**Product brief: low-profile warehouse mobile robot**

**Who needs it and why**
- Warehouses and small factories that move totes between picking, packing and assembly stations. People push carts today. They want a low, self-driving carrier with a flat, fixed platform that works among them.

**Load and size**
- Payload 100 kg, in totes of 400 x 300 or 600 x 400 mm standing wholly on the platform, anywhere on it
- Platform no higher than 260 mm; whole robot no higher than 310 mm and no wider than 760 mm
- Turns within a circle of 1,250 mm
- Own mass 75 kg

**Driving**
- At least 1 m/s, laden
- Laden, gains speed at 0.5 m/s² on slopes up to 5%
- Laden, climbs 8% ramps and crosses their foot and crest

**Power**
- 48 V, 8 hours between charges at an average of 110 W
- Fits our docking stations: two sprung contacts, one above the other, 40 mm apart, centred 166 mm above the floor on the robot's centre line, 20 A

**Safety**
- ISO 3691-4
- Stops within 1 m of detecting a person ahead, laden, also downhill
- Can be stopped by hand from every side

**Surroundings and service**
- Indoors, dusty floors, occasional spills on the platform
- Fuses and isolator within reach without taking the body off

**Business**
- 200 a year, middle price
- Our works cuts, bends, welds, machines, forms and moulds metal and plastics, and prints and paints; suppliers cast, forge, extrude and press, and sell drives, sensors and controls

# The design

**What the brief amounts to**

The parts add up to more than 75 kg, so I size the drive for 185 kg gross. On a 5% slope at 0.5 m/s², the slope takes 91 N, acceleration 93 N and rolling at 2% 36 N. That is 110 N at each of two driven wheels. The other hard cases are a 100 kg tote in a corner of the platform and the kink at the foot or crest of an 8% ramp.

**Turning in an aisle**

1. **Two driven wheels at mid-length, four castors.** The robot turns about its own centre. The bumper's corners lie 556 mm out, so the circle is 1,112 mm. A steered front wheel with a fixed axle 200 mm from the tail would need over 1,600 mm with the same body.

2. **Castors beyond the platform's ends.** Their swivels stand 362.5 mm from the centre and trail 30 mm, so they touch the floor at least 332 mm out. The platform ends at 310 mm, so no load on it tips the robot forward or backward. Take a 100 kg tote crosswise in a front corner, its centre 160 mm ahead. In forward travel the rear castors touch the floor 392.5 mm back, so the front ones take 981 x 552.5 / 725 = 750 N, plus some 120 N of the robot's own weight and about 170 N in a hard stop. If an uneven floor lifts one of them, the other bears all 1,040 N. Each castor is rated at 75 kg, or 736 N.

**Keeping grip over a ramp**

3. **Sprung drive wheels.** With castors 725 mm apart, an 8% kink leaves a rigid middle wheel 0.08 x 725 / 4 = 14.5 mm off the floor. Sprung castors would cure that, but the platform would then sink and lean with the load. So the body stands on rigid castors, and each drive wheel hangs on a 10 mm steel rocker, pivoted 225 mm behind the axle.

4. **Spring force.** The spring sits 110 mm from the pivot and is compressed from 94 to 62 mm at 14 N/mm, which gives 450 N. At the wheel that is 450 x 110 / 225 = 220 N. The drive's own weight adds about 70 N, so the wheel bears 290 N, laden or not. Over 14.5 mm up and down the spring alone would give it 240 to 340 N. But the tilting spring pad meets the edges of the bump stops, 121 mm from the pivot, after 7 x 225 / 121 = 13 mm of wheel travel, so at a ramp's foot the lower stop takes load off the wheel.

5. **Grip.** Driving forward unloads the wheel by a third of its thrust, since the pivot is 75 mm high and 225 mm back. At a friction of 0.6 it grips with 290 x 0.6 / 1.2 = 145 N, and at most 120 N at the foot of a ramp. The need is 110 N.

6. **Pivot.** Two 6002 bearings stand 47 mm apart between centres, with the wheel's middle plane between them. A side force of 0.6 x 340 = 204 N at the tread loads each with 204 x 225 / 47 = 980 N. With tilt, thrust and the spring's pull added, the worst one bears about 1,300 N, well within its rating.

**Drive**

7. **A 200 W servo motor and a 20:1 hub reducer in line with each wheel.** The need is 110 N x 0.075 m = 8.2 N m. The drive gives 0.64 x 20 x 0.9 = 11.5 N m rated, and three times that at peak. At 3,000 rpm a 150 mm wheel runs at 1.18 m/s. The hub carries the wheel on its own bearings, so the motor shaft carries no wheel load. The 1.3 N m motor brake holds 26 N m at the wheel.

**A low platform**

8. **The battery sets the height.** Lying across the frame, its lid is 190 mm above the ground and its handle ends at 214.5 mm. The deck's underside is at 225 mm and the mat's top at 236 mm.

9. **A welded steel frame with short load paths.** The deck is screwed to four 25 mm square posts. Beside each post a bent bridge carries a castor. The 4 mm floor plate is only 180 mm wide between the motors, so two 25 x 10 mm bars on edge stiffen it. Bolted aluminium profiles would be lighter but need a bracket at every joint.

10. **Deck: 8 mm aluminium, 620 x 520 mm, under a 3 mm rubber mat.** It takes a 600 x 400 tote and sags about 1.2 mm between its supports under 100 kg.

**A shell for 200 robots a year**

11. **Vacuum-formed ABS.** An injection mould for a shell 956 mm long is hard to justify at this volume. Forming asks for 1.5° of draft and generous radii, and thins the 6 mm sheet to between 5 and 2 mm. Slotted brackets take up the difference.

12. **Spills.** The deck lies in a well of the shell on a foam seal. The gutter round it drains through two holes above the wheel notches.

**Seeing, stopping and charging**

13. **A safety lidar at the front, on a frame post.** Its scan plane therefore doesn't depend on the formed shell. Contact edges run round both ends and meet at mid-length. If they ended at the floor plate's wheel notches, they would leave 176 mm open at each drive wheel, where a foot can be caught. Across each notch a 15 x 5 mm steel bar backs the rim bands that carry them. Pushed with 300 N in the middle, it is stressed to 300 x 176 / 4 / 62.5 = 211 MPa, below its yield point of 235. Stop buttons sit in both front corners and the rear right one, so every side has one. A safety relay lets the drives brake, then removes their torque and closes the brakes.

14. **Charging bars.** Two copper bars, 40 mm apart, match the dock. A relay keeps them dead until it senses the dock.

15. **Switchgear behind a rear hatch.** Breaker, fuses, relays and contactors stand on one rail in a steel cabinet. The hatch opens with two thumb screws.

16. **Cables.** Each motor has power, encoder and brake leads in free loops for the rocker's travel. The shell's wiring ends in one plug behind the hatch. A filtered fan cools the electronics.

**Making**

- Floor, bridges, clevises, cabinet, tray, rockers: laser-cut steel, bent where needed
- Sills, posts, rails, braces, edge bars: sawn bar and tube
- Pivot parts, spring posts and caps: turned
- Wheels: turned aluminium rims with polyurethane tyres moulded on
- Deck: laser-cut aluminium; charging plate: milled acetal; stop cups: moulded ABS
- Bought: motors, reducers, castors, battery, drives, sensors, switchgear, contact edges

**Assembly**

1. Weld the frame, located by tenons and jig pins, then powder coat.
2. Fit shell brackets and castors.
3. Build each drive on the bench, lift it in over the rim band and pin it in its clevis.
4. With the wheel hanging free, fit spring and cap, and draw the cap down with its bolt.
5. Fit control panel, switchgear, battery tray, lidar, fan and loudspeaker, then the contact edges.
6. Lower the fitted shell, screw it on and plug it in.
7. Lower the battery in, then fit deck, mat and hatch cover.

For service, four screws free the deck. With its plug and its own four screws out, the battery lifts out. The shell comes off after the deck. A drive wheel comes off with its drive, which is lifted out over the rim band.

**Check against the brief**

| Target | Verdict |
|---|---|
| 100 kg, both totes | Missed on an uneven floor: up to 1,040 N on one castor, rated 736 N |
| Platform 260 mm | Met: 236 mm |
| Height 310, width 760 mm | Met: 281 and 690 mm |
| Circle 1,250 mm | Met: 1,112 mm |
| Mass 75 kg | Missed: about 85 kg by estimate, of which the frame is 32 |
| 1 m/s | Met: 1.18 m/s |
| 0.5 m/s² at 5% | Torque met; grip to be tested |
| 8% ramps | Not shown: the bump stops touch after 13 mm of wheel travel, short of the 14.5 mm kink. Grip to be tested: 91 N a wheel needed, at most 120 N expected at the foot |
| 48 V, 8 h at 110 W | Met when new: 960 Wh / 110 W = 8.7 h |
| Dock | Position met: bars at 40 mm pitch, centred 166 mm high; 20 A not shown, since the fuse is rated at just that and shouldn't carry it for long |
| Stop within 1 m | To be tested: braking alone takes about 0.4 m down 8%, at least 0.5 m at the ramp's foot |
| Hand stop from every side | Met: three buttons |
| ISO 3691-4 | Missed: the lidar scans at least 239 mm above the ground, over a person lying down |
| Dust and spills | To be tested |
| Fuses and isolator | Met: behind the hatch |
| Middle price | Not costed |

**Weak spots**

- The lidar is blind to the rear, so reversing is held to 0.1 m/s. Only the contact edge finds a person there, and whether it yields far enough for the robot to stop has to be tested.
- The reducer's flange runs 12 mm above the ground, though the floor plate clears 25 mm.
- The battery has only 8% in hand for ageing. Once it holds less than the 880 Wh that 8 hours take, it misses the brief, and nothing in the model warns of that yet.

**What comes next**

None of this is in the model that follows yet, and all of it holds up its release.

1. Fit castors rated for at least 1,040 / 9.81 = 106 kg. Bigger ones may need wider bridges or raise the platform.
2. Lower the lidar behind a slot in the shell, to scan well below 200 mm, the thickness of the lying test body in ISO 3691-4. Its view past the charging plate has to be worked out.
3. Ask the buyer whether 85 kg, plus what these changes add, will do. For 75 kg the frame would have to lose over a quarter of its weight.
4. Widen the gaps at the bump stops for the full 14.5 mm at the wheel, tyre wear and tolerances, and check the rocker's clearances over the longer travel.
5. Fit a 25 A fuse for the dock, and work out how warm relay, plug and leads get at 20 A.
6. Fit a larger battery, or ask the buyer whether renewing it at 880 Wh will do.

design.py (build123d, millimetres) builds the pieces and their assembly, and ends with product, the parts list, where each made piece names the folder of its shop programs. Its other words: bodies: what moves as one, the first standing still; joins: how the copies of a body hold; joints: a tree, each at 0 in the pose drawn; stops: copies that meet at the end of a range; couples: gears, screws, belts and cables; rolls: how it runs on the floor; springs: their two ends; cables: drawn only; order: each copy with the way it comes from, and how far; show: about six seconds of the product at work; along: threaded on before the wire is fixed; carries: the load of its use; yearly: how many are made in a year; spec: the ratings, loads, sizes and flows of such a product; drives: what moves each axis; tools: tool points with their payload. Part 1 of 3:

FILE: design.py
import functools
import math

from build123d import *


# The front is at -x. Left (-y) comes before right in every numbered pair.
SIDES = (-1, 1)
CORNERS = [(end, side) for end in (-1, 1) for side in SIDES]
STOP_CORNERS = [(-1, -1), (-1, 1), (1, 1)]  # the third stop button is in the rear right corner, beside the controls
FRONT, REAR, LEFT, RIGHT = 180, 0, 270, 90  # headings of the four walls
UP = (Align.CENTER, Align.CENTER, Align.MIN)
DOWN = (Align.CENTER, Align.CENTER, Align.MAX)

# Shell
SHELL_L, SHELL_W, SHELL_R = 956, 666, 100  # at its foot
FOOT_Z, TOP_Z = 45, 235
SHOULDER = 18
DRAFT = 1.5
WALL = 3.3  # mean of what 6 mm sheet thins to, 5 at the skirt and 2 in the shoulder: slots, glue and nuts take up the difference
SAW_D, SAW_OFF = 80, 19  # the saw that cuts the windows runs so far outside the wall, and leaves their ends bevelled
SHELL_SCREW_Z, SHELL_SCREW_FRONT, SHELL_SCREW_SIDE = 65, 172, 178
SHELL_SCREW_REAR = 195  # beside the hatch
SHELL_HOLE = 6.5  # the play lets the shell rest on the rails
LIGHT_Z, LIGHT_H, LIGHT_X, LIGHT_Y = 193, 30, 326, 200  # each light runs from x on the side to y on the end
LENS_T, LENS_R, LENS_PLAY = 6, 92, 0.2
LED_T, LED_H, LED_SHORT = 3, 12, 4
LAMP_T, LAMP_H, LAMP_BEND, LAMP_FOOT, LAMP_SET, LAMP_SHORT = 2, 20, 4, 10, 12, 3  # the bar that carries the strip behind the lens
GRILLE_Y, GRILLE_Z, GRILLE_W, GRILLE_H = 158, 125, 96, 66
GRILLE_T, GRILLE_PLAY, GRILLE_LAP = 1.5, 0.5, 8  # it lies in its window, on a frame behind the wall
MAGNET_D, MAGNET_T, MAGNET_PITCH, MAGNET_PLAY = 6, 2, (82, 44), 0.1  # they hold the grille, which a hook in any hole draws off
FILTER, FILTER_T = (70, 62), 6  # the mat lies in the frame, between grille and fan guard
GRILLE_HOLE, GRILLE_PITCH, GRILLE_ROW, GRILLE_COLUMNS, GRILLE_ROWS = 3, 7, 6, 12, 10
CUP_Z, CUP_D, CUP_MOUTH, CUP_FLOOR, CUP_DEPTH = 110, 68, 64, 46, 38
REAR_CUP_Z = 138  # between the castor's bridge and the light
CUP_WALL, CUP_FLANGE, CUP_DRAFT, CUP_PLAY, CUP_GLUE = 3, 80, 1.5, 0.1, 1.5
CUP_FILLET, CUP_ROOT = CUP_WALL / 2, CUP_WALL / 4  # inside the floor, which takes the blow on the button, and at the flange's roots
BUTTON_HOLE = 22.3  # IEC 60947-5-1 mounting hole
BARREL_L, BLOCKS_L = 13, 47  # behind the panel
SWITCH_Z, RELEASE_Y, KEY_Y, RESET_Y, SOCKET_Y = 195, -60, 0, 60, 120  # in the rear wall
HATCH_W, HATCH_H, COVER_W, COVER_H, COVER_T, COVER_SCREWS = 310, 100, 360, 118, 3, 338  # service hatch in the rear wall, wider than the equipment rail
RIVET_NUT_HOLE, RIVET_NUT_BODY, RIVET_NUT_HEAD, RIVET_NUT_L, RIVET_NUT_TL, RIVET_NUT_NECK = 7, 6.9, 10, 15.5, 5.5, 5.6  # M5
COVER_GAP, COVER_SEAL_B, COVER_SEAL_T, THUMB_L = 1, 6, 1.5, 20  # the cover seats on the nuts' heads

# Charging plate
CHARGE_Z, CHARGE_W, CHARGE_H, CHARGE_T, CHARGE_R = 166, 96, 76, 3, 2
CHARGE_LIP, CHARGE_SPIGOT, CHARGE_PLAY = 6, 2, 0.3
BAR_L, BAR_H, BAR_T, BAR_R, BAR_PITCH, BAR_SCREWS = 68, 18, 4, 3.5, 40, 48
BAR_SUNK, BAR_PLAY, BAR_NUT_HOLE, LUG_T = 2, 0.4, 10.5, 1
BACKING_W, BACKING_H, BACKING_T = 104, 80, 6

# Deck and lidar
MAT_L, MAT_W, MAT_R, MAT_T, MAT_Z, MAT_HOLE = 620, 520, 35, 3, 233, 18
DECK_GAP = 2
DECK_T, PAD_T, PAD_X = 8, 4, 90
LIFT_HOLES, LIFT_HOLE = [(-258, 42), (258, -42)], 12  # plugged M8 threads, in which two of the deck's screws serve as lifting knobs
WELL_R, WELL_EDGE, WELL_DRAFT = 8, 5, 3  # the deck lies in a well of the shell
SEAL_L, SEAL_W, SEAL_R, SEAL_B, SEAL_T = 592, 496, 16, 8, 6  # the gutter lies outside it
DRAINS, DRAIN_D = [(-72, -252.5), (-72, 252.5)], 8  # over the wheel notches
POST_X, POST_Y = 270, 222
LIDAR_X, LIDAR_D, LIDAR_TOP_D, LIDAR_RISE, LIDAR_RING_D, LIDAR_RING_T = -398, 56, 51, 46, 68, 2
LIDAR_CAP_H, LIDAR_STEP_X, LIDAR_STEP, LIDAR_SEAM = 8, -8, 3, 0.8
LIDAR_H, LIDAR_BASE, LIDAR_BASE_H, LIDAR_SCREWS, LIDAR_PLUGS, LIDAR_HOLE = 86, 60, 33, 46, 24, 60
LIDAR_Z = TOP_Z + LIDAR_RISE - LIDAR_H

# Bumper and its rim band
CLEARANCE = 25
BUMPER_T, BUMPER_H, BAND_T = 12, 19, 2
NOTCH_X = 88
MOTOR_NOTCH_X, MOTOR_NOTCH_Y = 38, 90  # motor, brake and encoder dip into it as their wheel drops
NOTCH_Y, BAND_HOLE, BAND_HOLE_Z, BUMPER_SLEEVE = 222, 6, CLEARANCE + BUMPER_H / 2, 5
EDGE_JOINT, EDGE_BAR = 2, (216, 5, 15)  # the bumpers meet beside the wheels, where a bar backs the rim bands

# Frame
PLATE_T, PLATE_BEND = 4, 4  # floor and bridges
EDGE_BREAK = 0.4  # on both faces of floor plate, rockers and hatch cover, where hands and cables meet their cut edges
FLOOR_Z = CLEARANCE + PLATE_T
TUBE, TUBE_R, RAIL_WALL, BRACE_WALL, VENT = 25, 4, 2, 3, 6
SILL_L, SILL_T, SILL_H, SILL_Y, SILL_THREAD, SILL_DRILL = 890, 10, 25, 75, 11, 15  # flat bar on edge
SILL_Z = FLOOR_Z + SILL_H
POST_Z = MAT_Z - DECK_T  # the deck is screwed down metal to metal
WELL_Z = POST_Z - PAD_T
FRAME_Z = WELL_Z - WALL
POST_THREAD, POST_DRILL = 16, 20
LONG_RAIL_L, CROSS_RAIL_L = 2 * POST_X - TUBE, 2 * POST_Y - TUBE
TENON_W, TENON_L, TENON_PLAY, JIG_PINS, JIG_HOLE = 24, 3.5, 0.2, [(-14, -12), (14, 12)], 6  # what locates the pieces for welding
BRACKET_T, BRACKET_BEND, BRACKET_W, BRACKET_FOOT, BRACKET_H = PLATE_T, PLATE_BEND, 32, 29, 45
BRACKET_SCREWS, BRACKET_SLIDE = [(-20.5, -8), (-20.5, 8)], (2.5, 0.5)  # its slots let it be set in or out to the formed wall's thickness
BRIDGE_SPAN, BRIDGE_W, BRIDGE_SCREWS, BRIDGE_SCREW_Z = 152, 76, 40, 84
CASTOR_X, CASTOR_Y, REAR_CASTOR_Y, CASTOR_HOLE = POST_X + TUBE / 2 + PLATE_T + BRIDGE_SPAN / 2, 190, 245, 150  # all four stand beyond the mat's ends
CASTOR_D, CASTOR_W, CASTOR_H, CASTOR_TRAIL = 75, 25, 100, 30
CASTOR_PLATE, CASTOR_BOLTS, CASTOR_SHEET = (77, 67), (61.5, 51.5), 2.5
CASTOR_RACE, CASTOR_RACE_H, CASTOR_HUB, CASTOR_AXLE = 50, 9, 32, 8

# Drive wheel
WHEEL_D, WHEEL_W, TRACK = 150, 45, 590
AXLE_Z = WHEEL_D / 2
RIM_D, TYRE_CROWN, TYRE_EDGE = 134, 0.5, 3
HUB_D, HUB_FLANGE_D, HUB_FLANGE_T = 96, 126, 9.5  # pilot H7/h6
WHEEL_SCREWS, WHEEL_CIRCLE, WHEEL_SINK_D, WHEEL_SINK = 8, 111, 11, 7
RIM_Y = (TRACK - WHEEL_W) / 2

# Reducer and motor
RATIO, MOTOR_TORQUE, MOTOR_RPM, EFFICIENCY, OVERLOAD = 20, 0.64, 3000, 0.9, 3
ROCKER_Y, ROCKER_T = 250, 10  # outer face
SPIGOT_D, SPIGOT_L, CARRIER_D, CARRIER_T = 80, 24, 110, 12
CARRIER_SCREWS, CARRIER_CIRCLE = 6, 96
HUB_BEARING, HUB_BEARING_Z = (50, 65, 7), (20, 32)  # 6810
MOTOR_SQUARE, MOTOR_PILOT, MOTOR_CIRCLE, MOTOR_FLANGE_T = 60, 50, 70, 8  # 60 servo frame
SHAFT_D, SHAFT_L, KEY_W = 14, 30, 5  # key DIN 6885
MOTOR_L, BRAKE_L, ENCODER_L = 84, 26, 18
MOTOR_BEARING, MOTOR_BEARING_Z = (15, 32, 9), (-10, -82)  # 6002
MOTOR_SOCKET_Z, MOTOR_SOCKET_H = -68, 44
INPUT_D, SET_SCREW_Z = 24, -14  # the input sleeve is keyed, and held by a set screw
MOTOR_Y = ROCKER_Y - SPIGOT_L

# Suspension: the body stands on its four castors, and a spring presses each drive wheel to the floor with about 290 N, laden or not
PIVOT_X, ROCK = 225, 3.7  # 14.5 up and down at the wheel, for the foot or the crest of an 8% ramp
ROCKER_OUTLINE = [(-58, -20), (-40, -50), (40, -50), (80, -34), (245, -34), (260, -19), (260, 19), (245, 34), (100, 34), (38, 55), (-38, 55), (-58, 20)]
ROCKER_R = 6
SPRING_X, SPRING_WIRE, SPRING_D, SPRING_COILS, SPRING_FREE, SPRING_L = 115, 4, 32, 8.5, 94, 62  # 14 N/mm, 450 N as fitted
SPRING_PAD, SEAT_D, SEAT_DEPTH, SEAT_HOLE = 44, 33, 3, 17  # on the rocker's side
SEAT_Z = AXLE_Z + ROCKER_T / 2 - SEAT_DEPTH
BUMP_D, BUMP_BORE, BUMP_L, BUMP_GAP = 22, 13.5, 10, 7  # polyurethane rings that grip the spring post, under and over the pad
BUMP_Z = (AXLE_Z - ROCKER_T / 2 - BUMP_GAP - BUMP_L, SEAT_Z + BUMP_GAP)
ANCHOR_D, ANCHOR_SPIGOT, ANCHOR_NECK, ANCHOR_THREAD = 22, 16, 14, 20  # the spring post
ANCHOR_H = BUMP_Z[1] + BUMP_L - FLOOR_Z
CAP_D, CAP_T, CAP_GUIDE, SPRING_BOLT_L = 34, 4, 23, 80  # the bolt finds its thread while the spring is still free, and draws the cap down on the post
CAP_L = SEAT_Z + SPRING_L - FLOOR_Z - ANCHOR_H
PIVOT_BEARING = (15, 32, 9)  # 6002-2RS
HOUSING_SPIGOT, HOUSING_D, HOUSING_L, HOUSING_LIP, HOUSING_LIP_D, HOUSING_RECESS, HOUSING_RECESS_D = 40, 42, 56, 5, 20.6, 3, 27
HOUSING_FLANGE, HOUSING_FLANGE_T, HOUSING_CIRCLE = 66, 8, 53
SPACER_L, SPACER_D, SPACER_BORE, COLLAR_L = 38, 20, 15.1, 11
SPACER_FLANGE, COLLAR_FLANGE = (27.6, 2, 36), (26, 8.7, 10.3)  # diameter, from, to: they keep both in line for the pin
SLEEVE_D, SLEEVE_BORE = 31.9, 28
CIRCLIP_T, CIRCLIP_GROOVE, CIRCLIP_SLOT = 1.2, 33.7, 1.3  # DIN 472 32 x 1.2
CLEVIS_T, CLEVIS_BEND, CLEVIS_W, CLEVIS_LEAD = 6, 8, 44, 0.5
CLEVIS_GAP = 2 * COLLAR_L + 2 * PIVOT_BEARING[2] + SPACER_L
BUSH_D, BUSH_PROUD = SPACER_D - 0.03, 1  # slides in the outer cheek, so that the pin clamps the bearings to the inner one only
BUSH_L = COLLAR_L + CLEVIS_T + BUSH_PROUD
BEARING_Y = ROCKER_Y - ROCKER_T + HOUSING_LIP
CLEVIS_Y = BEARING_Y - COLLAR_L + CLEVIS_GAP / 2
BRACE_L, BRACE_Y = 165, CLEVIS_Y - CLEVIS_GAP / 2 - CLEVIS_T - TUBE / 2  # from a rear post along the clevis
PIN_D, PIN_HEAD, PIN_HEAD_T, PIN_FLATS, PIN_THREAD, PIN_THREAD_L = 14.98, 24, 6, 19, 12, 22
PIN_RELIEF_D, PIN_RELIEF_L, PIN_CENTRE = 9.4, 3, 3
PIN_L = CLEVIS_GAP + 2 * CLEVIS_T + BUSH_PROUD - 1

# Battery and electrics
SHEET_T, SHEET_BEND = 2, 2
PANEL_Z = SILL_Z + SHEET_T
BATTERY_X, BATTERY, BATTERY_FEET = 155, (180, 330, 130), 4
EAR_Z, EAR_T, EAR_Y, EAR_SCREWS = 150, 2, 191, 100
TRAY_L, TRAY_EDGE, TRAY_SCREWS, TRAY_PLAY, TRAY_TAB_W, TRAY_TAB_H = 170, 203, 130, 1, 80, 45
FLARE, FLARE_H = 10, 25  # walls and end tabs lead the battery in
BATTERY_SOCKET_X, BATTERY_SOCKET = 44, (8, 42, 22)  # on the lid, in reach once the deck is off
BATTERY_PLUG_X, BATTERY_PLUG_L = BATTERY_X + BATTERY_SOCKET_X - 2, 32
BATTERY_PLUG_Z = PANEL_Z + BATTERY_FEET + BATTERY[2] + BATTERY_SOCKET[2] / 2
PANEL_X, PANEL_STEP, PANEL_W, PANEL_STEM, PANEL_LIP = (-252, 55), -58, 400, 180, 16
PANEL_SCREW_X = (-232, -80, 40)
COMPUTER_AT, COMPUTER, COMPUTER_SCREWS = (-152, -140), (146, 110, 55), (162, 70)
RADIO_AT, RADIO, RADIO_SCREWS = (-182, 150), (90, 64, 26), (106, 0)
IMU_AT, IMU, IMU_SCREWS = (-92, 150), (36, 36, 20), (0, 52)
DRIVE_X, DRIVE_Y, DRIVE, DRIVE_SCREWS, CHOPPER_X, CHOPPER_Z = -12, 30, (96, 40, 90), (112, 0), -36, 62
RESISTOR_AT, RESISTOR, RESISTOR_SCREWS, RESISTOR_PORT = (-156, 96), (80, 30, 20), (96, 0), -20
CONVERTER_X, CONVERTER_Y, CONVERTER, CONVERTER_SCREWS = -180, 56, (84, 28, 50), (100, 0)  # 24 V on the left, 12 V on the right, cooled by the panel and the fan
TAB_T, TAB, PORT_H = 2, 15, 8  # fixing tabs and plugs of the bought boxes
BOARD_AT, BOARD, BOARD_SCREWS, STANDOFF_H = (-175, 0), (100, 70, 1.6), (90, 60), 8
BOARD_PLUGS = {"supply": (43, -12), "bus": (43, 12), "relay": (26, -28), "lights": (6, -28), "computer": (-14, -28), "inertial": (26, 28), "fan": (-26, 28)}
GROMMET_X, GROMMET_Y, GROMMET_HOLE, GROMMET_BORE, GROMMET_D, GROMMET_LIP = -98, 36, 35, 28, 42, 2.2
CLIP_OPENING, CLIP_WALL, CLIP_BASE = (28, 9), 1.5, 20  # cable clips
CABINET_X, CABINET_W, CABINET_H, CABINET_D = 358, 330, 143, 80  # walls the switchgear off from the wheels, open to the hatch
CABINET_NOTCH, CABINET_TENON, CABINET_SLOT = 300, 57, 5
DIN_Z, DIN_L, DIN_W, DIN_H, DIN_T, DIN_SCREWS = 119, 300, 35, 7.5, 1, 150  # EN 60715 rail
DIN_X = CABINET_X + SHEET_T + DIN_H
MODULE_L, MODULE_NOSE, MODULE_SHOULDER, MODULE_ROW = 90, 45, 46, 34  # DIN 43880 housings
MODULES = {"Shell socket": (40, 46), "Breaker": (36, 68), "Safety relay": (45, 95), "Charge relay": (18, 62), "Fuse block": (54, 66),
           "Contactor 1": (36, 62), "Precharge relay": (18, 62), "Contactor 2": (36, 62)}  # width, height, from left to right
MODULE_GAP, CLAMP_W, CLAMP_H = 0.2, 6, 28  # an end clamp stands at each end of the row
ROW_L = sum(width + MODULE_GAP for width, _ in MODULES.values()) - MODULE_GAP
SHELL_PLUG_H, SHELL_NOSE, SHELL_LATCH, PLUG_PLAY, PLUG_LEAD = 40, (36, 26, 8), (12, 27.4, 2), 0.2, 1.5
MAST_T, MAST_BEND, MAST_W, MAST_X, MAST_FOOT, MAST_NOSE = 4, 5, 70, -345, 52, 32  # lidar post
MAST_SCREW_X, MAST_SCREWS, MAST_SLOT = -313, (22, 46), 4
FAN_Z, FAN, FAN_T, FAN_BORE, FAN_SCREWS, GUARD_T = 127, 60, 15, 57, 50, 6
SPEAKER, SPEAKER_CUT, SPEAKER_SCREWS, SPEAKER_DEPTH, SPEAKER_T = 52, 48, 42, 32, 0.8
BAFFLE_T, BAFFLE, BAFFLE_TAIL = PLATE_T, 72, 10  # plates for fan and loudspeaker
BAFFLE_X = -CASTOR_X - BRIDGE_SPAN / 2 - PLATE_T - BAFFLE_T

# Standard parts by thread size
PITCH = {3: 0.5, 4: 0.7, 5: 0.8, 6: 1, 8: 1.25, 12: 1.75}
CLEAR = {3: 3.4, 4: 4.5, 5: 5.5, 6: 6.6, 8: 9}  # ISO 273, medium
CAP_HEAD = {3: (5.5, 2.5), 4: (7, 3), 5: (8.5, 4), 6: (10, 5)}  # diameter, key
BUTTON_HEAD = {3: (5.7, 1.65, 2), 4: (7.6, 2.2, 2.5), 5: (9.5, 2.75, 3)}  # diameter, height, key
NUT = {5: (8, 4.7), 8: (13, 6.8), 12: (18, 10.8)}  # across flats, height
WASHER = (13, 24, 2.5)  # M12
CLINCH = {4: (5.4, 7.9), 5: (6.4, 8.7)}  # shank, body
THIN_NUT, NYLON = {5: 2.5}, {5: 1.5, 8: 2.4, 12: 3.6}  # heights
STANDOFF_D, SUNK_HEAD = 4.2, 2.24


# Places

def lean(z):
    """How far the wall has leant in at this height."""
    return (z - FOOT_Z) * math.tan(math.radians(DRAFT))


def upright(heading):
    """The upright plane that touches the foot of a wall: x along it, y the height, z outward."""
    out = Vector(1, 0, 0).rotate(Axis.Z, heading)
    return Plane(out * (SHELL_W if heading in (LEFT, RIGHT) else SHELL_L) / 2, Vector(0, 0, 1).cross(out), out)


def on_wall(heading, along, z, depth=0):
    """A place on the outside of a wall, z outward, sunk by depth."""
    return Location(upright(heading)) * Location((along, z, -lean(z)), (-DRAFT, 0, 0)) * Pos(0, 0, -depth)


def corner_centre(end, side, z=0):
    return Vector(end * (SHELL_L / 2 - SHELL_R), side * (SHELL_W / 2 - SHELL_R), z)


def on_corner(end, side, depth=0):
    """The mouth of a stop cup, z outward along the diagonal, sunk by depth."""
    out, z = Vector(end, side, 0).normalized(), CUP_Z if end < 0 else REAR_CUP_Z
    return Location(Plane(corner_centre(end, side, z) + out * (SHELL_R - lean(z) - depth), Vector(0, 0, 1).cross(out), out))


def at_light(end, side):
    """One lens fits all four corners, turned over for two of them."""
    return Location(Plane(corner_centre(end, side, LIGHT_Z), (end, 0, 0), (0, 0, end * side)))


def outward(side, y, x=0, z=AXLE_Z):
    """A place on a cross axis, z pointing out to that side and y up."""
    return Location(Plane((x, side * y, z), (-side, 0, 0), (0, side, 0)))


def at_bracket(heading, along):
    """On the ground under the inside of a shell screw's hole, x outward."""
    return Location(upright(heading).from_local_coords((along, 0, -lean(SHELL_SCREW_Z) - WALL)), (0, 0, heading))


def at_castor(end, side):
    return Pos(end * CASTOR_X, side * (CASTOR_Y if end < 0 else REAR_CASTOR_Y), CASTOR_H)


def at_spring(side, z):
    """On a spring's axis, in line with the middle of the pivot, x outward."""
    return Location((SPRING_X, side * CLEVIS_Y, z), (0, 0, 90 * side))


def at_baffle(side, ahead=0):
    """The front face of the fan's or loudspeaker's plate, z forward and y up."""
    return Location(Plane((BAFFLE_X - ahead, side * GRILLE_Y, FAN_Z), (0, -1, 0), (-1, 0, 0)))


def module_y(name):
    """The modules stand side by side about the middle of the rail."""
    widths, k = [width for width, _ in MODULES.values()], list(MODULES).index(name)
    return sum(widths[:k]) + widths[k] / 2 + k * MODULE_GAP - ROW_L / 2


def on_rail(y=0, behind=0):
    """On the equipment rail's face, z toward the hatch and x down."""
    return Location(Plane((DIN_X + behind, y, DIN_Z), (0, 0, -1), (1, 0, 0)))


def at_module(name):
    return on_rail(module_y(name))


def grid(pitch, at=(0, 0)):
    """The corners of a rectangle of holes, or its two ends if one pitch is 0."""
    return sorted({(at[0] + i * pitch[0] / 2, at[1] + k * pitch[1] / 2) for i in (-1, 1) for k in (-1, 1)})


def circle(d, count, start=0):
    return [(d / 2 * math.cos(a), d / 2 * math.sin(a)) for a in (math.radians(start + 360 * k / count) for k in range(count))]


FLIP = Rot(180, 0, 0)
SHELL_SCREWS = [(heading, s * along) for heading, along in ((FRONT, SHELL_SCREW_FRONT), (REAR, SHELL_SCREW_REAR), (LEFT, SHELL_SCREW_SIDE), (RIGHT, SHELL_SCREW_SIDE)) for s in SIDES]
POSTS = grid((2 * POST_X, 2 * POST_Y))
CASTOR_HOLES = [tuple(at_castor(*corner).position)[:2] for corner in CORNERS]
PADS = grid((2 * POST_X, 0)) + grid((2 * PAD_X, 2 * POST_Y))
BRACKETS = [at_bracket(*screw) for screw in SHELL_SCREWS]
BRACKET_THREADS = [tuple((place * Pos(x, y)).position)[:2] for place in BRACKETS for x, y in BRACKET_SCREWS]
CLEVISES = [Location((PIVOT_X, s * CLEVIS_Y, 0), (0, 0, 90 * s)) for s in SIDES]
COVER_HOLES = grid((COVER_SCREWS, 0))
WALL_WINDOWS = [*[("grille", FRONT, s * GRILLE_Y, GRILLE_Z, GRILLE_W - WALL, GRILLE_H) for s in SIDES], ("hatch", REAR, 0, DIN_Z, HATCH_W - WALL, HATCH_H),
                ("charging plate", FRONT, 0, CHARGE_Z, CHARGE_W - 2 * (CHARGE_LIP - CHARGE_PLAY), CHARGE_H - 2 * (CHARGE_LIP - CHARGE_PLAY))]  # least width
WHEEL_HOLES = circle(WHEEL_CIRCLE, WHEEL_SCREWS)
CARRIER_HOLES = circle(CARRIER_CIRCLE, CARRIER_SCREWS)
MOTOR_HOLES = circle(MOTOR_CIRCLE, 4, 45)
HOUSING_HOLES = circle(HOUSING_CIRCLE, 4, 45)
BAR_HOLES = grid((BAR_SCREWS, BAR_PITCH))
MAST_HOLES = grid(MAST_SCREWS, (MAST_SCREW_X, 0))
PANEL_HOLES = [(x, s * SILL_Y) for x in PANEL_SCREW_X for s in SIDES]
TRAY_HOLES = grid((TRAY_SCREWS, 2 * SILL_Y))
EAR_HOLES = grid((EAR_SCREWS, 2 * EAR_Y))
SILL_HOLES = [*PANEL_SCREW_X, BATTERY_X - TRAY_SCREWS / 2, BATTERY_X + TRAY_SCREWS / 2]
GROMMETS = grid((0, 2 * GROMMET_Y), (GROMMET_X, 0))
BOX_HOLES = [*grid(COMPUTER_SCREWS, COMPUTER_AT), *grid(RADIO_SCREWS, RADIO_AT), *grid(IMU_SCREWS, IMU_AT), *grid(RESISTOR_SCREWS, RESISTOR_AT),
             *(p for s in SIDES for p in grid(DRIVE_SCREWS, (DRIVE_X, s * DRIVE_Y)) + grid(CONVERTER_SCREWS, (CONVERTER_X, s * CONVERTER_Y)))]
BOARD_HOLES = grid(BOARD_SCREWS, BOARD_AT)
GRILLE_HOLES = [((i - (GRILLE_COLUMNS - 1) / 2 + (k % 2 - 0.5) / 2) * GRILLE_PITCH, (k - (GRILLE_ROWS - 1) / 2) * GRILLE_ROW) for k in range(GRILLE_ROWS) for i in range(GRILLE_COLUMNS)]
BRACKET_HOLE_Z = SHELL_SCREW_Z - FLOOR_Z
BRACKET_HOLE = Location((WALL, 0, BRACKET_HOLE_Z), (0, 90 - DRAFT, 0)) * Pos(0, 0, -WALL)
BATTERY_PLUG_Y = module_y("Breaker")
DRIVE_PORTS = {"supply": (38, 0), "motor": (20, 0), "encoder": (2, 0), "logic": (-16, 0), "safety": (-36, -9), "bus": (-36, 9)}
CONVERTER_PORTS = {"in": 30, "out": -12, "second out": -31}
COMPUTER_PORTS = {"supply": 52, "radio": 26, "board": 0, "speaker": -26, "lidar": -52}


def baffle_holes(side):
    """The two screws into the castor bridge, seen from the front."""
    return grid((BRIDGE_SCREWS, 0), (side * (GRILLE_Y - CASTOR_Y), BRIDGE_SCREW_Z - FAN_Z))


# Middle lines of the bent sheets, in x and z

def hoop(span, legs, t):
    """A U of inside width span on z = 0, whose legs end at the height legs."""
    z = math.copysign(t / 2, legs)
    return [(-(span + t) / 2, legs), (-(span + t) / 2, z), ((span + t) / 2, z), ((span + t) / 2, legs)]


def bracket_x(z):
    return (BRACKET_HOLE_Z - z) * math.tan(math.radians(DRAFT)) - BRACKET_T / 2 / math.cos(math.radians(DRAFT))


def flared(size, height):
    """A wall of the tray beside the middle of a battery of this size."""
    x = (size + SHEET_T) / 2 + TRAY_PLAY
    return [(x, SHEET_T / 2), (x, height - FLARE_H), (x + FLARE, height)]


BRIDGE_LINE = [(x, z + PLATE_T) for x, z in hoop(BRIDGE_SPAN, FLOOR_Z - TENON_L - CASTOR_H - PLATE_T, PLATE_T)]
CLEVIS_LINE = hoop(CLEVIS_GAP, AXLE_Z - FLOOR_Z + CLEVIS_W / 2, CLEVIS_T)
BRACKET_LINE = [(-BRACKET_FOOT, BRACKET_T / 2), (bracket_x(BRACKET_T / 2), BRACKET_T / 2), (bracket_x(BRACKET_H), BRACKET_H)]
CABINET_LINE = hoop(CABINET_W, CABINET_D, SHEET_T)
TRAY_WALL = [*flared(BATTERY[1], EAR_Z - SILL_Z - SHEET_T / 2), (TRAY_EDGE, EAR_Z - SILL_Z - SHEET_T / 2)]
TRAY_LINE = [(-x, z) for x, z in reversed(TRAY_WALL)] + TRAY_WALL
TRAY_TAB_LINE = [(TRAY_L / 2, SHEET_T / 2), *flared(BATTERY[0], TRAY_TAB_H)]  # in y and z
PANEL_LINE = [(PANEL_X[0], PANEL_LIP), (PANEL_X[0], SHEET_T / 2), (PANEL_X[1], SHEET_T / 2)]
MAST_LINE = [(LIDAR_X - MAST_NOSE, LIDAR_Z - FLOOR_Z - MAST_T / 2), (MAST_X, LIDAR_Z - FLOOR_Z - MAST_T / 2), (MAST_X, MAST_T / 2), (MAST_X + MAST_FOOT, MAST_T / 2)]
LENS_LEGS = (SHELL_W / 2 - SHELL_R - LIGHT_Y - LENS_PLAY, SHELL_L / 2 - SHELL_R - LIGHT_X - LENS_PLAY)  # straight on the end wall and on the side
LAMP_R = LENS_R - LAMP_T / 2 - LAMP_SET
LAMP_LEGS = [leg - LAMP_SHORT - LAMP_FOOT - LAMP_SET for leg in LENS_LEGS]
LED_R, LED_LEGS = LAMP_R + (LAMP_T + LED_T) / 2, [leg - LED_SHORT for leg in LAMP_LEGS]


# Sketches that several pieces share

def bent(points, t, r, plane=Plane.XZ):
    """The section of a sheet of thickness t whose middle follows points, bent to the inside radius r."""
    with BuildSketch(plane) as section:
        with BuildLine():
            FilletPolyline(*points, radius=r + t / 2)
        trace(line_width=t)
    return section.sketch


def half_section(points):
    """A profile of (radius, z) points, to be revolved about z."""
    with BuildSketch(Plane.XZ) as section:
        with BuildLine():
            Polyline(*points, close=True)
        make_face()
    return section.sketch


def ring_section(bore, d, length, edge=0.3):
    """A plain ring on z = 0, its four edges broken."""
    a, b = bore / 2, d / 2
    return half_section([(a + edge, 0), (b - edge, 0), (b, edge), (b, length - edge), (b - edge, length), (a + edge, length), (a, length - edge), (a, edge)])


def hexagon(across, z):
    with BuildSketch(Plane.XY.offset(z)) as flats:
        RegularPolygon(across / 2, 6, major_radius=False)
    return flats.sketch


def holes(points, d, plane=Plane.XY):
    with BuildSketch(plane) as pattern:
        with Locations(*points):
            Circle(d / 2)
    return pattern.sketch


def rims(plate):
    """The edges round both faces of a flat piece."""
    return [edge for face in plate.faces().filter_by(Plane.XY) for edge in face.outer_wire().edges()]


def tube_section(wall, length):
    with BuildSketch(Plane.YZ.offset(-length / 2)) as section:
        RectangleRounded(TUBE, TUBE, TUBE_R)
        RectangleRounded(TUBE - 2 * wall, TUBE - 2 * wall, TUBE_R - wall, mode=Mode.SUBTRACT)
    return section.sketch


def band_plan(inside, t, z):
    """The U round one end of the robot, of thickness t, starting inside beyond the shell's foot."""
    x, y = SHELL_L / 2 + inside + t / 2, SHELL_W / 2 + inside + t / 2
    return bent([(0, -y), (x, -y), (x, y), (0, y)], t, SHELL_R + inside, Plane.XY.offset(z))


def light_plan(r, t, legs):
    """The way of a light round its corner, about the corner's centre, with its middle at the radius r."""
    return bent([(r, -legs[0]), (r, r), (-legs[1], r)], t, r - t / 2, Plane.XY)


def saw_reach(h):
    """How far the saw cuts beyond its axis, where a window of this height is narrowest."""
    return math.sqrt((SAW_D / 2) ** 2 - (SAW_OFF + WALL + lean(FOOT_Z + h)) ** 2)


def windows():
    """For each window in the walls: its name, the way of the saw's axis, clockwise in plan, its lower edge and its height."""
    found = []
    for name, heading, along, z, w, h in WALL_WINDOWS:
        ends = [upright(heading).from_local_coords((along - s * (w / 2 - saw_reach(h)), 0, SAW_OFF - lean(z - h / 2))) for s in SIDES]
        found.append((name, Wire(Line(*ends)), z - h / 2, h))
    low, reach = LIGHT_Z - LIGHT_H / 2, saw_reach(LIGHT_H)
    off = SAW_OFF - lean(low)
    for end, side in CORNERS:
        x, y = end * (SHELL_L / 2 + off), side * (SHELL_W / 2 + off)
        points = [(end * (LIGHT_X + reach), y), (x, y), (x, side * (LIGHT_Y + reach))]
        found.append(("light", FilletPolyline(*points[::end * side], radius=SHELL_R + off).wire(), low, LIGHT_H))
    return found


def well_opening():
    with BuildSketch() as opening:
        Rectangle(LONG_RAIL_L, CROSS_RAIL_L)
        with Locations(*grid((LONG_RAIL_L + 10, CROSS_RAIL_L + 10))):
            RectangleRounded(TUBE + 20, TUBE + 20, WELL_R)  # round the posts
    return opening.sketch


# The shell and what it carries

def well(wall):
    """The hollow for the deck, or the room that it takes with this wall."""
    gap = DECK_GAP + wall - (PAD_T + wall) * math.tan(math.radians(WELL_DRAFT))
    with BuildPart() as hollow:
        with BuildSketch(Plane.XY.offset(WELL_Z - wall)):
            RectangleRounded(MAT_L + 2 * gap, MAT_W + 2 * gap, MAT_R + gap)
        extrude(amount=TOP_Z - WELL_Z + wall, taper=-WELL_DRAFT)
        fillet(hollow.edges().group_by(Axis.Z)[0], WELL_R + wall)
    return hollow.part


@functools.cache
def skin(inset=0, foot=FOOT_Z):
    """The robot's outer body, or what lies inset inside it, from the height foot upward."""
    less = inset / math.cos(math.radians(DRAFT)) + lean(foot)
    with BuildPart() as body:
        with BuildSketch(Plane.XY.offset(foot)):
            RectangleRounded(SHELL_L - 2 * less, SHELL_W - 2 * less, SHELL_R - less)
        extrude(amount=TOP_Z - inset - foot, taper=DRAFT)
        fillet(body.edges().group_by(Axis.Z)[-1], SHOULDER - inset)
        add(well(inset), mode=Mode.SUBTRACT)
        fillet(body.faces().sort_by(Axis.Z)[-1].inner_wires()[0].edges(), WELL_EDGE - inset)
    return body.part


SHELL_HOLES = [*[(on_wall(heading, along, SHELL_SCREW_Z), SHELL_HOLE) for heading, along in SHELL_SCREWS], (Pos(LIDAR_X, 0, TOP_Z), LIDAR_HOLE)]
SHELL_HOLES += [(on_wall(REAR, y, SWITCH_Z), BUTTON_HOLE) for y in (KEY_Y, RESET_Y, RELEASE_Y, SOCKET_Y)]
SHELL_HOLES += [(on_wall(REAR, y, DIN_Z), RIVET_NUT_HOLE) for y, _ in COVER_HOLES] + [(Pos(x, y, WELL_Z), DRAIN_D) for x, y in DRAINS]


def make_shell():
    ways = windows()
    with BuildPart() as shell:
        add(skin())
        add(skin(WALL, FOOT_Z - 1), mode=Mode.SUBTRACT)
        extrude(Pos(0, 0, WELL_Z) * well_opening(), amount=-2 * WALL, mode=Mode.SUBTRACT)
        for _, way, low, h in ways:
            with BuildSketch(Plane.XY.offset(low)):
                SlotArc(way, SAW_D)
            extrude(amount=h, mode=Mode.SUBTRACT)
        for place, d in SHELL_HOLES:
            with Locations(place):
                Hole(d / 2, 2 * WALL)
        for corner in STOP_CORNERS:
            extrude(holes([(0, 0)], CUP_D, Plane(on_corner(*corner, -2))), amount=-CUP_DEPTH, mode=Mode.SUBTRACT)
    return shell.part


def make_hatch_cover():
    with BuildPart() as cover:
        with BuildSketch():
            RectangleRounded(COVER_W, COVER_H, 8)
        extrude(amount=COVER_T)
        chamfer(rims(cover), EDGE_BREAK)
        with Locations(*COVER_HOLES):
            Hole(CLEAR[5] / 2)
    return cover.part


def corner_cone(inset):
    """The shell's corner, or what lies inset inside it, as seen from the mouth of a cup."""
    r, run = SHELL_R - lean(CUP_Z), CUP_FLANGE * math.tan(math.radians(DRAFT))
    with BuildPart() as cone:
        with Locations(Location((0, 0, -r), (-90, 0, 0))):
            Cone(r - inset + run, r - inset - run, 2 * CUP_FLANGE)
    return cone.part


def cup_hollow():
    """The room inside a stop cup, with the button's hole."""
    mouth, floor, slope = CUP_MOUTH / 2, CUP_FLOOR / 2, math.tan(math.radians(CUP_DRAFT))
    with BuildPart() as hollow:
        revolve(half_section([(0, 3), (mouth + 3 * slope, 3), (mouth - 12 * slope, -12), (floor + 5, -CUP_DEPTH * 0.7), (floor, -CUP_DEPTH), (BUTTON_HOLE / 2, -CUP_DEPTH),
                              (BUTTON_HOLE / 2, -CUP_DEPTH - CUP_WALL), (0, -CUP_DEPTH - CUP_WALL)]), Axis.Z)
        fillet(hollow.faces().filter_by(Plane.XY).sort_by(Axis.Z)[1].outer_wire().edges(), CUP_FILLET)
    return hollow.part


def make_stop_cup():
    neck, floor, back, slope = CUP_D / 2 - CUP_PLAY, CUP_FLOOR / 2, CUP_DEPTH + CUP_WALL, math.tan(math.radians(CUP_DRAFT))
    with BuildPart() as flange:  # is bedded in glue on the inside of the corner
        Cone(CUP_FLANGE / 2 + 20 * slope, CUP_FLANGE / 2, 20, align=DOWN)
        add(corner_cone(WALL + CUP_GLUE + CUP_WALL), mode=Mode.SUBTRACT)
        revolve(half_section([(0, 0), (neck + 0.6, 0), (neck + 0.6 - 14 * slope, -14), (floor + 7.6, -CUP_DEPTH * 0.7 - 1), (floor + 1.8, -back), (0, -back)]), Axis.Z)
        fillet(flange.faces().sort_by(Axis.Z)[0].edges(), CUP_FILLET + CUP_WALL)
        add(corner_cone(WALL + CUP_GLUE), mode=Mode.INTERSECT)
    with BuildPart() as cup:
        revolve(half_section([(0, 2), (neck - 14 * slope, 2), (neck, -12), (0, -12)]), Axis.Z)
        add(corner_cone(0), mode=Mode.INTERSECT)
        add(flange.part)
        add(cup_hollow(), mode=Mode.SUBTRACT)
        flange_faces = cup.faces().filter_by(lambda face: face.bounding_box().size.X > CUP_D + CUP_WALL)
        fillet([edge for face in flange_faces for root in face.inner_wires() for edge in root.edges()], CUP_ROOT)
    return cup.part


def make_lens():
    with BuildPart() as lens:
        extrude(light_plan(LENS_R + LENS_T / 2, LENS_T, LENS_LEGS), amount=LIGHT_H / 2 - LENS_PLAY, both=True)
    return lens.part


def make_light_carrier():  # stands on the lens at both ends and holds the strip facing it
    first, second = ([(LAMP_R + LAMP_SET, -leg - LAMP_SET - LAMP_FOOT), (LAMP_R + LAMP_SET, -leg - LAMP_SET), (LAMP_R, -leg)] for leg in LAMP_LEGS)
    with BuildPart() as carrier:
        with BuildSketch():
            with BuildLine():
                FilletPolyline(*first, (LAMP_R, LAMP_R), *[(y, x) for x, y in reversed(second)], radius=[LAMP_BEND, LAMP_BEND, LAMP_R, LAMP_BEND, LAMP_BEND])
            trace(line_width=LAMP_T)
        extrude(amount=LAMP_H / 2, both=True)
    return carrier.part


def make_lidar_seal():
    with BuildPart() as seal:
        Cylinder(LIDAR_RING_D / 2, LIDAR_RING_T, align=UP)
        Hole(LIDAR_D / 2 - 0.3)  # grips the lidar
    return seal.part


def make_grille():
    with BuildPart() as grille:
        with BuildSketch():
            RectangleRounded(GRILLE_W - WALL - 2 * GRILLE_PLAY, GRILLE_H - 2 * GRILLE_PLAY, 1)
            with Locations(*GRILLE_HOLES):
                Circle(GRILLE_HOLE / 2, mode=Mode.SUBTRACT)
        extrude(amount=GRILLE_T)
    return grille.part


def make_grille_frame():
    with BuildPart() as frame:
        with BuildSketch():
            RectangleRounded(GRILLE_W + 2 * GRILLE_LAP, GRILLE_H + 2 * GRILLE_LAP, 4)
            RectangleRounded(*FILTER, 2, mode=Mode.SUBTRACT)
        extrude(amount=-MAGNET_T)
        with Locations(*grid(MAGNET_PITCH)):
            Hole((MAGNET_D + MAGNET_PLAY) / 2)
    return frame.part


def make_charging_plate():
    with BuildPart() as plate:
        with BuildSketch():
            RectangleRounded(CHARGE_W, CHARGE_H, CHARGE_R)
        extrude(amount=CHARGE_T)
        with BuildSketch():  # spigot in the shell's window
            RectangleRounded(CHARGE_W - 2 * CHARGE_LIP, CHARGE_H - 2 * CHARGE_LIP, CHARGE_R)
        extrude(amount=-CHARGE_SPIGOT)
        with BuildSketch(Plane.XY.offset(CHARGE_T)):
            with Locations(*grid((0, BAR_PITCH))):
                RectangleRounded(BAR_L + 2 * BAR_PLAY, BAR_H + 2 * BAR_PLAY, BAR_R)
        extrude(amount=-BAR_SUNK, mode=Mode.SUBTRACT)
        with Locations(*BAR_HOLES):
            Hole(BAR_NUT_HOLE / 2)
    return plate.part


def make_charging_bar():
    with BuildPart() as bar:
        with BuildSketch():
            RectangleRounded(BAR_L, BAR_H, BAR_R)
        extrude(amount=-BAR_T)
        with Locations(*grid((BAR_SCREWS, 0))):
            CounterSinkHole(CLEAR[5] / 2, 5 * SUNK_HEAD / 2, counter_sink_angle=90)
    return bar.part


def make_charging_backing():
    with BuildPart() as backing:
        with BuildSketch():
            RectangleRounded(BACKING_W, BACKING_H, 5)
        extrude(amount=BACKING_T)
        with Locations(*BAR_HOLES):
            Hole(CLEAR[5] / 2)
    return backing.part


# Deck

def make_mat():
    with BuildPart() as mat:
        with BuildSketch():
            RectangleRounded(MAT_L, MAT_W, MAT_R)
        extrude(amount=MAT_T)
        with Locations(*POSTS):
            Hole(MAT_HOLE / 2)
        with Locations(*LIFT_HOLES):
            Hole(LIFT_HOLE / 2)
    return mat.part


def make_deck():
    with BuildPart() as deck:
        with BuildSketch():
            RectangleRounded(MAT_L, MAT_W, MAT_R)
        extrude(amount=-DECK_T)
        with Locations(*POSTS):
            CounterSinkHole(CLEAR[8] / 2, 8 * SUNK_HEAD / 2, counter_sink_angle=90)
        with Locations(*LIFT_HOLES):
            Hole(8 / 2)  # M8
    return deck.part


def make_deck_pad():
    with BuildPart() as pad:
        with BuildSketch():
            RectangleRounded(TUBE, TUBE, 2)
        extrude(amount=PAD_T)
    return pad.part


# The welded frame

def floor_openings():
    with BuildSketch() as castors:
        with Locations(*CASTOR_HOLES):
            Circle(CASTOR_HOLE / 2)
            Rectangle(BRIDGE_SPAN + 2 * PLATE_T + 2 * TENON_PLAY, TENON_W + 2 * TENON_PLAY)  # for the bridges' tenons
    with BuildSketch() as mortises:
        with Locations(*POSTS):
            Rectangle(TUBE + 2 * TENON_PLAY, TUBE + 2 * TENON_PLAY)
        with Locations(*grid((0, CABINET_W - 2 * TENON_PLAY + CABINET_SLOT), (CABINET_X + CABINET_TENON, 0))):
            Rectangle(TENON_W + 2 * TENON_PLAY, CABINET_SLOT)
        with Locations(*[at_spring(s, 0) for s in SIDES]):
            Circle(ANCHOR_SPIGOT / 2 + TENON_PLAY)
    return castors.sketch, mortises.sketch


def make_floor_plate():
    castors, mortises = floor_openings()
    with BuildPart() as floor:
        with BuildSketch():
            RectangleRounded(SHELL_L - 2 * BAND_T, SHELL_W - 2 * BAND_T, SHELL_R - BAND_T)
            with Locations(*grid((0, NOTCH_Y + SHELL_W))):
                RectangleRounded(2 * NOTCH_X, SHELL_W - NOTCH_Y, 10, mode=Mode.SUBTRACT)
            with Locations(*grid((0, MOTOR_NOTCH_Y + SHELL_W))):
                RectangleRounded(2 * MOTOR_NOTCH_X, SHELL_W - MOTOR_NOTCH_Y, 20, mode=Mode.SUBTRACT)
            add(castors, mode=Mode.SUBTRACT)
            add(mortises, mode=Mode.SUBTRACT)
        extrude(amount=PLATE_T)
        chamfer(floor.faces().filter_by(Plane.XY).edges(), EDGE_BREAK)
        with Locations(*CLEVISES), Locations(*JIG_PINS):
            Hole(JIG_HOLE / 2)
        with Locations(*MAST_HOLES, *BRACKET_THREADS):
            Hole(4 / 2)  # M4
    return floor.part


def make_rim_band():
    with BuildPart() as band:
        extrude(band_plan(-BAND_T, BAND_T, CLEARANCE), amount=BUMPER_H, dir=(0, 0, 1))
        extrude(holes([(0, BAND_HOLE_Z)], BAND_HOLE, upright(REAR)), amount=-BAND_T, mode=Mode.SUBTRACT)  # for the bumper's lead
    return band.part


def make_edge_bar():  # backs the rim bands across a wheel notch
    with BuildPart() as bar:
        Box(*EDGE_BAR, align=UP)
    return bar.part


def make_sill():
    with BuildPart() as sill:
        Box(SILL_L, SILL_T, SILL_H, align=DOWN)
        with Locations(*[(x, 0) for x in SILL_HOLES]):
            Hole(5 / 2, SILL_THREAD)  # M5
            Hole(4.2 / 2, SILL_DRILL)
    return sill.part


def rail(length):
    with BuildPart() as tube:
        extrude(tube_section(RAIL_WALL, length), amount=length)
        Cylinder(VENT / 2, TUBE, align=DOWN, mode=Mode.SUBTRACT)  # lets the air out while it is welded
    return tube.part


def make_long_rail():
    return rail(LONG_RAIL_L)


def make_cross_rail():
    return rail(CROSS_RAIL_L)


def make_post():  # goes through the floor plate
    with BuildPart() as post:
        Box(TUBE, TUBE, POST_Z - CLEARANCE, align=DOWN)
        Hole(8 / 2, POST_THREAD)  # M8
        Hole(6.8 / 2, POST_DRILL)
    return post.part


def make_castor_bridge():
    with BuildPart() as bridge:
        extrude(bent(BRIDGE_LINE, PLATE_T, PLATE_BEND), amount=BRIDGE_W / 2, both=True)
        with Locations(*[(0, s * (TENON_W + BRIDGE_W) / 2, FLOOR_Z - CASTOR_H) for s in SIDES]):
            Box(2 * BRIDGE_SPAN, BRIDGE_W, TENON_L, align=DOWN, mode=Mode.SUBTRACT)  # leaves a tenon on each leg
        with Locations(*grid(CASTOR_BOLTS)):
            Hole(CLEAR[8] / 2)
        extrude(holes(grid((BRIDGE_SCREWS, 0), (0, BRIDGE_SCREW_Z - CASTOR_H)), 4, Plane.YZ), amount=BRIDGE_SPAN, mode=Mode.SUBTRACT)  # M4
    return bridge.part


def make_shell_bracket():
    inward, out = BRACKET_SLIDE
    with BuildPart() as bracket:
        extrude(bent(BRACKET_LINE, BRACKET_T, BRACKET_BEND), amount=BRACKET_W / 2, both=True)
        with BuildSketch():
            with Locations(*[(x + (inward - out) / 2, y) for x, y in BRACKET_SCREWS]):
                SlotCenterToCenter(inward + out, CLEAR[4])
        extrude(amount=BRACKET_T, mode=Mode.SUBTRACT)
        with Locations(BRACKET_HOLE):
            Cylinder(5 / 2, 3 * BRACKET_T, mode=Mode.SUBTRACT)  # M5
    return bracket.part


CLEVIS_BORES = [(-CLEVIS_GAP / 2, PIVOT_BEARING[0]), (CLEVIS_GAP / 2 + CLEVIS_T, SPACER_D)]  # the inner cheek takes the pin, the outer one the bush


def make_clevis():
    with BuildPart() as clevis:
        extrude(bent(CLEVIS_LINE, CLEVIS_T, CLEVIS_BEND), amount=CLEVIS_W / 2, both=True)
        fillet(clevis.edges().filter_by(Axis.X).group_by(Axis.Z)[-1], CLEVIS_W / 2 - 2)
        for x, d in CLEVIS_BORES:
            with Locations(Location((x, 0, AXLE_Z - FLOOR_Z), (0, 90, 0))):
                CounterSinkHole(d / 2, d / 2 + CLEVIS_LEAD, CLEVIS_T, 90)
        with Locations(*JIG_PINS):
            Hole(JIG_HOLE / 2)
    return clevis.part


def make_clevis_brace():
    with BuildPart() as brace:
        extrude(tube_section(BRACE_WALL, BRACE_L), amount=BRACE_L)
    return brace.part


def make_cabinet():  # its x lies across the robot and its y points up
    with BuildPart() as cabinet:
        extrude(bent(CABINET_LINE, SHEET_T, SHEET_BEND), amount=CABINET_H / 2, both=True)
        with Locations(*[(s * (CABINET_W + SHEET_T) / 2, -(CABINET_H + TENON_L) / 2, CABINET_TENON) for s in SIDES]):
            Box(SHEET_T, TENON_L, TENON_W)
        with BuildSketch():  # for the sills and the cables on the floor
            with Locations((0, -CABINET_H / 2)):
                RectangleRounded(CABINET_NOTCH, 2 * SILL_H, 5)
        extrude(amount=SHEET_T, mode=Mode.SUBTRACT)
        with Locations(*grid((DIN_SCREWS, 0), (0, DIN_Z - FLOOR_Z - CABINET_H / 2))):
            Hole(CLEAR[5] / 2)
    return cabinet.part

# Suspension and wheel

def make_rocker():
    with BuildPart() as rocker:
        with BuildSketch() as outline:
            Polygon(*ROCKER_OUTLINE, align=None)
            fillet(outline.vertices(), ROCKER_R)
            with Locations((SPRING_X, 0)):  # for the spring pad's tenon
                Rectangle(TENON_W + 2 * TENON_PLAY, ROCKER_T + 2 * TENON_PLAY, mode=Mode.SUBTRACT)
        extrude(amount=ROCKER_T)
        chamfer(rims(rocker), EDGE_BREAK)
        Hole(SPIGOT_D / 2)
        with Locations(*CARRIER_HOLES):
            Hole(CLEAR[6] / 2)
        with Locations((PIVOT_X, 0)):
            Hole(HOUSING_SPIGOT / 2)
            with Locations(*HOUSING_HOLES):
                Hole(5 / 2)  # M5
    return rocker.part


def make_spring_pad():  # about the middle of the spring's seat, welded to the rocker's outer face
    reach = CLEVIS_Y - ROCKER_Y
    with BuildPart() as pad:
        with BuildSketch(Plane.XY.offset(SEAT_DEPTH)):
            Circle(SPRING_PAD / 2)
            Rectangle(reach, SPRING_PAD, align=(Align.MAX, Align.CENTER))
            Rectangle(reach + ROCKER_T - 1, TENON_W, align=(Align.MAX, Align.CENTER))
        extrude(amount=-ROCKER_T)
        with Locations((0, 0, SEAT_DEPTH)):
            CounterBoreHole(SEAT_HOLE / 2, SEAT_D / 2, SEAT_DEPTH)
    return pad.part


ANCHOR_FOOT = [(ANCHOR_SPIGOT / 2 - 0.5, -TENON_L), (ANCHOR_SPIGOT / 2, 0.5 - TENON_L), (ANCHOR_SPIGOT / 2, 0), (ANCHOR_D / 2, 0)]
ANCHOR_TOP = [(ANCHOR_NECK / 2 - 1, ANCHOR_H), (ANCHOR_NECK / 2, ANCHOR_H - 1), (ANCHOR_NECK / 2, BUMP_Z[0] - FLOOR_Z), (ANCHOR_D / 2, BUMP_Z[0] - FLOOR_Z)]


def make_spring_post():  # welded into the floor plate
    with BuildPart() as post:
        revolve(half_section([(0, -TENON_L), *ANCHOR_FOOT, *reversed(ANCHOR_TOP), (0, ANCHOR_H)]), Axis.Z)
        Hole(8 / 2)  # M8
        with Locations((0, 0, ANCHOR_H - ANCHOR_THREAD)):
            Cylinder(CLEAR[8] / 2, ANCHOR_H, align=DOWN, mode=Mode.SUBTRACT)
    return post.part


CAP_PROFILE = [(CAP_GUIDE / 2 - 1, -CAP_L), (CAP_GUIDE / 2, 1 - CAP_L), (CAP_GUIDE / 2, 0), (CAP_D / 2, 0), (CAP_D / 2, CAP_T)]


def make_spring_cap():  # guides the spring and backs the upper bump stop
    with BuildPart() as cap:
        revolve(half_section([(0, -CAP_L), *CAP_PROFILE, (0, CAP_T)]), Axis.Z)
        Hole(CLEAR[8] / 2)
    return cap.part


def make_wheel_spring():
    with BuildPart() as spring:
        Cylinder(SPRING_D / 2, SPRING_L, align=UP)
        Hole(SPRING_D / 2 - SPRING_WIRE)
    return spring.part


CIRCLIP_Z = BEARING_Y - ROCKER_Y + 2 * PIVOT_BEARING[2] + SPACER_L
HOUSING_OUTSIDE = [(HOUSING_SPIGOT / 2 - 0.52, -ROCKER_T), (HOUSING_SPIGOT / 2 - 0.02, 0.5 - ROCKER_T), (HOUSING_SPIGOT / 2 - 0.02, 0), (HOUSING_FLANGE / 2, 0),
                   (HOUSING_FLANGE / 2, HOUSING_FLANGE_T), (HOUSING_D / 2, HOUSING_FLANGE_T), (HOUSING_D / 2, HOUSING_L - 0.5), (HOUSING_D / 2 - 0.5, HOUSING_L)]
HOUSING_INSIDE = [(PIVOT_BEARING[1] / 2 + 0.5, HOUSING_L), (PIVOT_BEARING[1] / 2, HOUSING_L - 0.5), (PIVOT_BEARING[1] / 2, HOUSING_LIP - ROCKER_T),
                  (HOUSING_RECESS_D / 2, HOUSING_LIP - ROCKER_T), (HOUSING_RECESS_D / 2, HOUSING_LIP - HOUSING_RECESS - ROCKER_T),
                  (HOUSING_LIP_D / 2, HOUSING_LIP - HOUSING_RECESS - ROCKER_T), (HOUSING_LIP_D / 2, -ROCKER_T)]


def make_pivot_housing():
    with BuildPart() as housing:
        revolve(half_section(HOUSING_OUTSIDE + HOUSING_INSIDE), Axis.Z)
        with Locations((0, 0, CIRCLIP_Z)):
            Cylinder(CIRCLIP_GROOVE / 2, CIRCLIP_SLOT, align=UP, mode=Mode.SUBTRACT)
        with Locations(*HOUSING_HOLES):
            Hole(CLEAR[5] / 2)
    return housing.part


def ring(bore, d, length, edge=0.3):
    with BuildPart() as part:
        revolve(ring_section(bore, d, length, edge), Axis.Z)
    return part.part


def flanged_ring(length, flange):
    d, start, end = flange
    with BuildPart() as part:
        add(ring(SPACER_BORE, SPACER_D, length))
        with Locations((0, 0, start)):
            add(ring(SPACER_D - 1, d, end - start))
    return part.part


def make_pivot_spacer():  # between the inner rings, centred by the sleeve
    return flanged_ring(SPACER_L, SPACER_FLANGE)


def make_pivot_collar():  # between an inner ring and the inner cheek, captive behind the housing's lip
    return flanged_ring(COLLAR_L, COLLAR_FLANGE)


def make_pivot_bush():  # between an inner ring and the pin's head
    return ring(SPACER_BORE, BUSH_D, BUSH_L)


def make_pivot_sleeve():  # between the outer rings
    return ring(SLEEVE_BORE, SLEEVE_D, SPACER_L)


PIN_PROFILE = [(PIN_THREAD / 2 - 1.2, -PIN_L - PIN_THREAD_L), (PIN_THREAD / 2, 1.2 - PIN_L - PIN_THREAD_L), (PIN_THREAD / 2, -PIN_L), (PIN_D / 2 - 1, -PIN_L),
               (PIN_D / 2, 1 - PIN_L), (PIN_D / 2, 0), (PIN_HEAD / 2, 0), (PIN_HEAD / 2, PIN_HEAD_T)]


def make_pivot_pin():
    tip = -PIN_L - PIN_THREAD_L
    with BuildPart() as pin:
        revolve(half_section([(0, tip + PIN_CENTRE), (PIN_CENTRE * math.tan(math.radians(30)), tip), *PIN_PROFILE, (0, PIN_HEAD_T)]), Axis.Z)
        revolve(half_section([(r, z - PIN_L) for r, z in ((PIN_RELIEF_D / 2, 0), (PIN_THREAD / 2, 0), (PIN_THREAD / 2, -PIN_RELIEF_L), (PIN_RELIEF_D / 2, -PIN_RELIEF_L))]), Axis.Z, mode=Mode.SUBTRACT)
        with Locations(*grid((0, PIN_FLATS + PIN_HEAD))):
            Box(PIN_HEAD, PIN_HEAD, PIN_HEAD_T, align=UP, mode=Mode.SUBTRACT)  # for a spanner
    return pin.part


def make_bump_stop():
    with BuildPart() as stop:
        Cylinder(BUMP_D / 2, BUMP_L, align=UP)
        Hole(BUMP_BORE / 2)
    return stop.part


def make_rim():  # the tyre's seat is knurled
    with BuildPart() as rim:
        revolve(half_section([(HUB_D / 2 + 1, 0), (RIM_D / 2, 0), (RIM_D / 2, WHEEL_W), (HUB_D / 2, WHEEL_W), (HUB_D / 2, 1)]), Axis.Z)
        with Locations(*[(x, y, WHEEL_W) for x, y in WHEEL_HOLES]):
            CounterBoreHole(CLEAR[6] / 2, WHEEL_SINK_D / 2, WHEEL_SINK)
    return rim.part


def make_tyre():
    edge = WHEEL_D / 2 - TYRE_CROWN
    with BuildPart() as tyre:
        with BuildSketch(Plane.XZ) as section:
            with BuildLine():
                Polyline((edge, 0), (RIM_D / 2, 0), (RIM_D / 2, WHEEL_W), (edge, WHEEL_W))
                ThreePointArc((edge, WHEEL_W), (WHEEL_D / 2, WHEEL_W / 2), (edge, 0))
            make_face()
            fillet(section.vertices().group_by(Axis.X)[-1], TYRE_EDGE)
        revolve(axis=Axis.Z)
    return tyre.part


# Carriers of the electrics

def make_battery_tray():  # its x lies across the robot
    with BuildPart() as tray:
        extrude(bent(TRAY_LINE, SHEET_T, SHEET_BEND), amount=TRAY_L / 2, both=True)
        for s in SIDES:
            extrude(bent([(s * y, z) for y, z in TRAY_TAB_LINE], SHEET_T, SHEET_BEND, Plane.YZ), amount=TRAY_TAB_W / 2, both=True)
        with Locations(*[(y, x) for x, y in TRAY_HOLES]):
            Hole(CLEAR[5] / 2)
        with Locations(*[(y, x) for x, y in EAR_HOLES]):
            Hole(CLINCH[5][0] / 2)
    return tray.part


def make_control_panel():
    with BuildPart() as panel:
        extrude(bent(PANEL_LINE, SHEET_T, SHEET_BEND), amount=PANEL_W / 2, both=True)
        with BuildSketch():  # room for the motors
            with Locations(*grid((0, PANEL_STEM + PANEL_W), (PANEL_STEP + PANEL_W / 2, 0))):
                RectangleRounded(PANEL_W, PANEL_W, 8)
        extrude(amount=SHEET_T, mode=Mode.SUBTRACT)
        for points, d in ((PANEL_HOLES, CLEAR[5]), (BOX_HOLES, CLINCH[4][0]), (BOARD_HOLES, STANDOFF_D), (GROMMETS, GROMMET_HOLE)):
            with Locations(*points):
                Hole(d / 2)
    return panel.part


def make_lidar_post():
    with BuildPart() as post:
        extrude(bent(MAST_LINE, MAST_T, MAST_BEND), amount=MAST_W / 2, both=True)
        with BuildSketch():  # slots, to centre the lidar in the shell's hole
            with Locations(*MAST_HOLES):
                SlotCenterToCenter(MAST_SLOT, CLEAR[4])
        extrude(amount=MAST_T, mode=Mode.SUBTRACT)
        with Locations(*grid((LIDAR_SCREWS, LIDAR_SCREWS), (LIDAR_X, 0))):
            Hole(CLEAR[3] / 2)
    return post.part
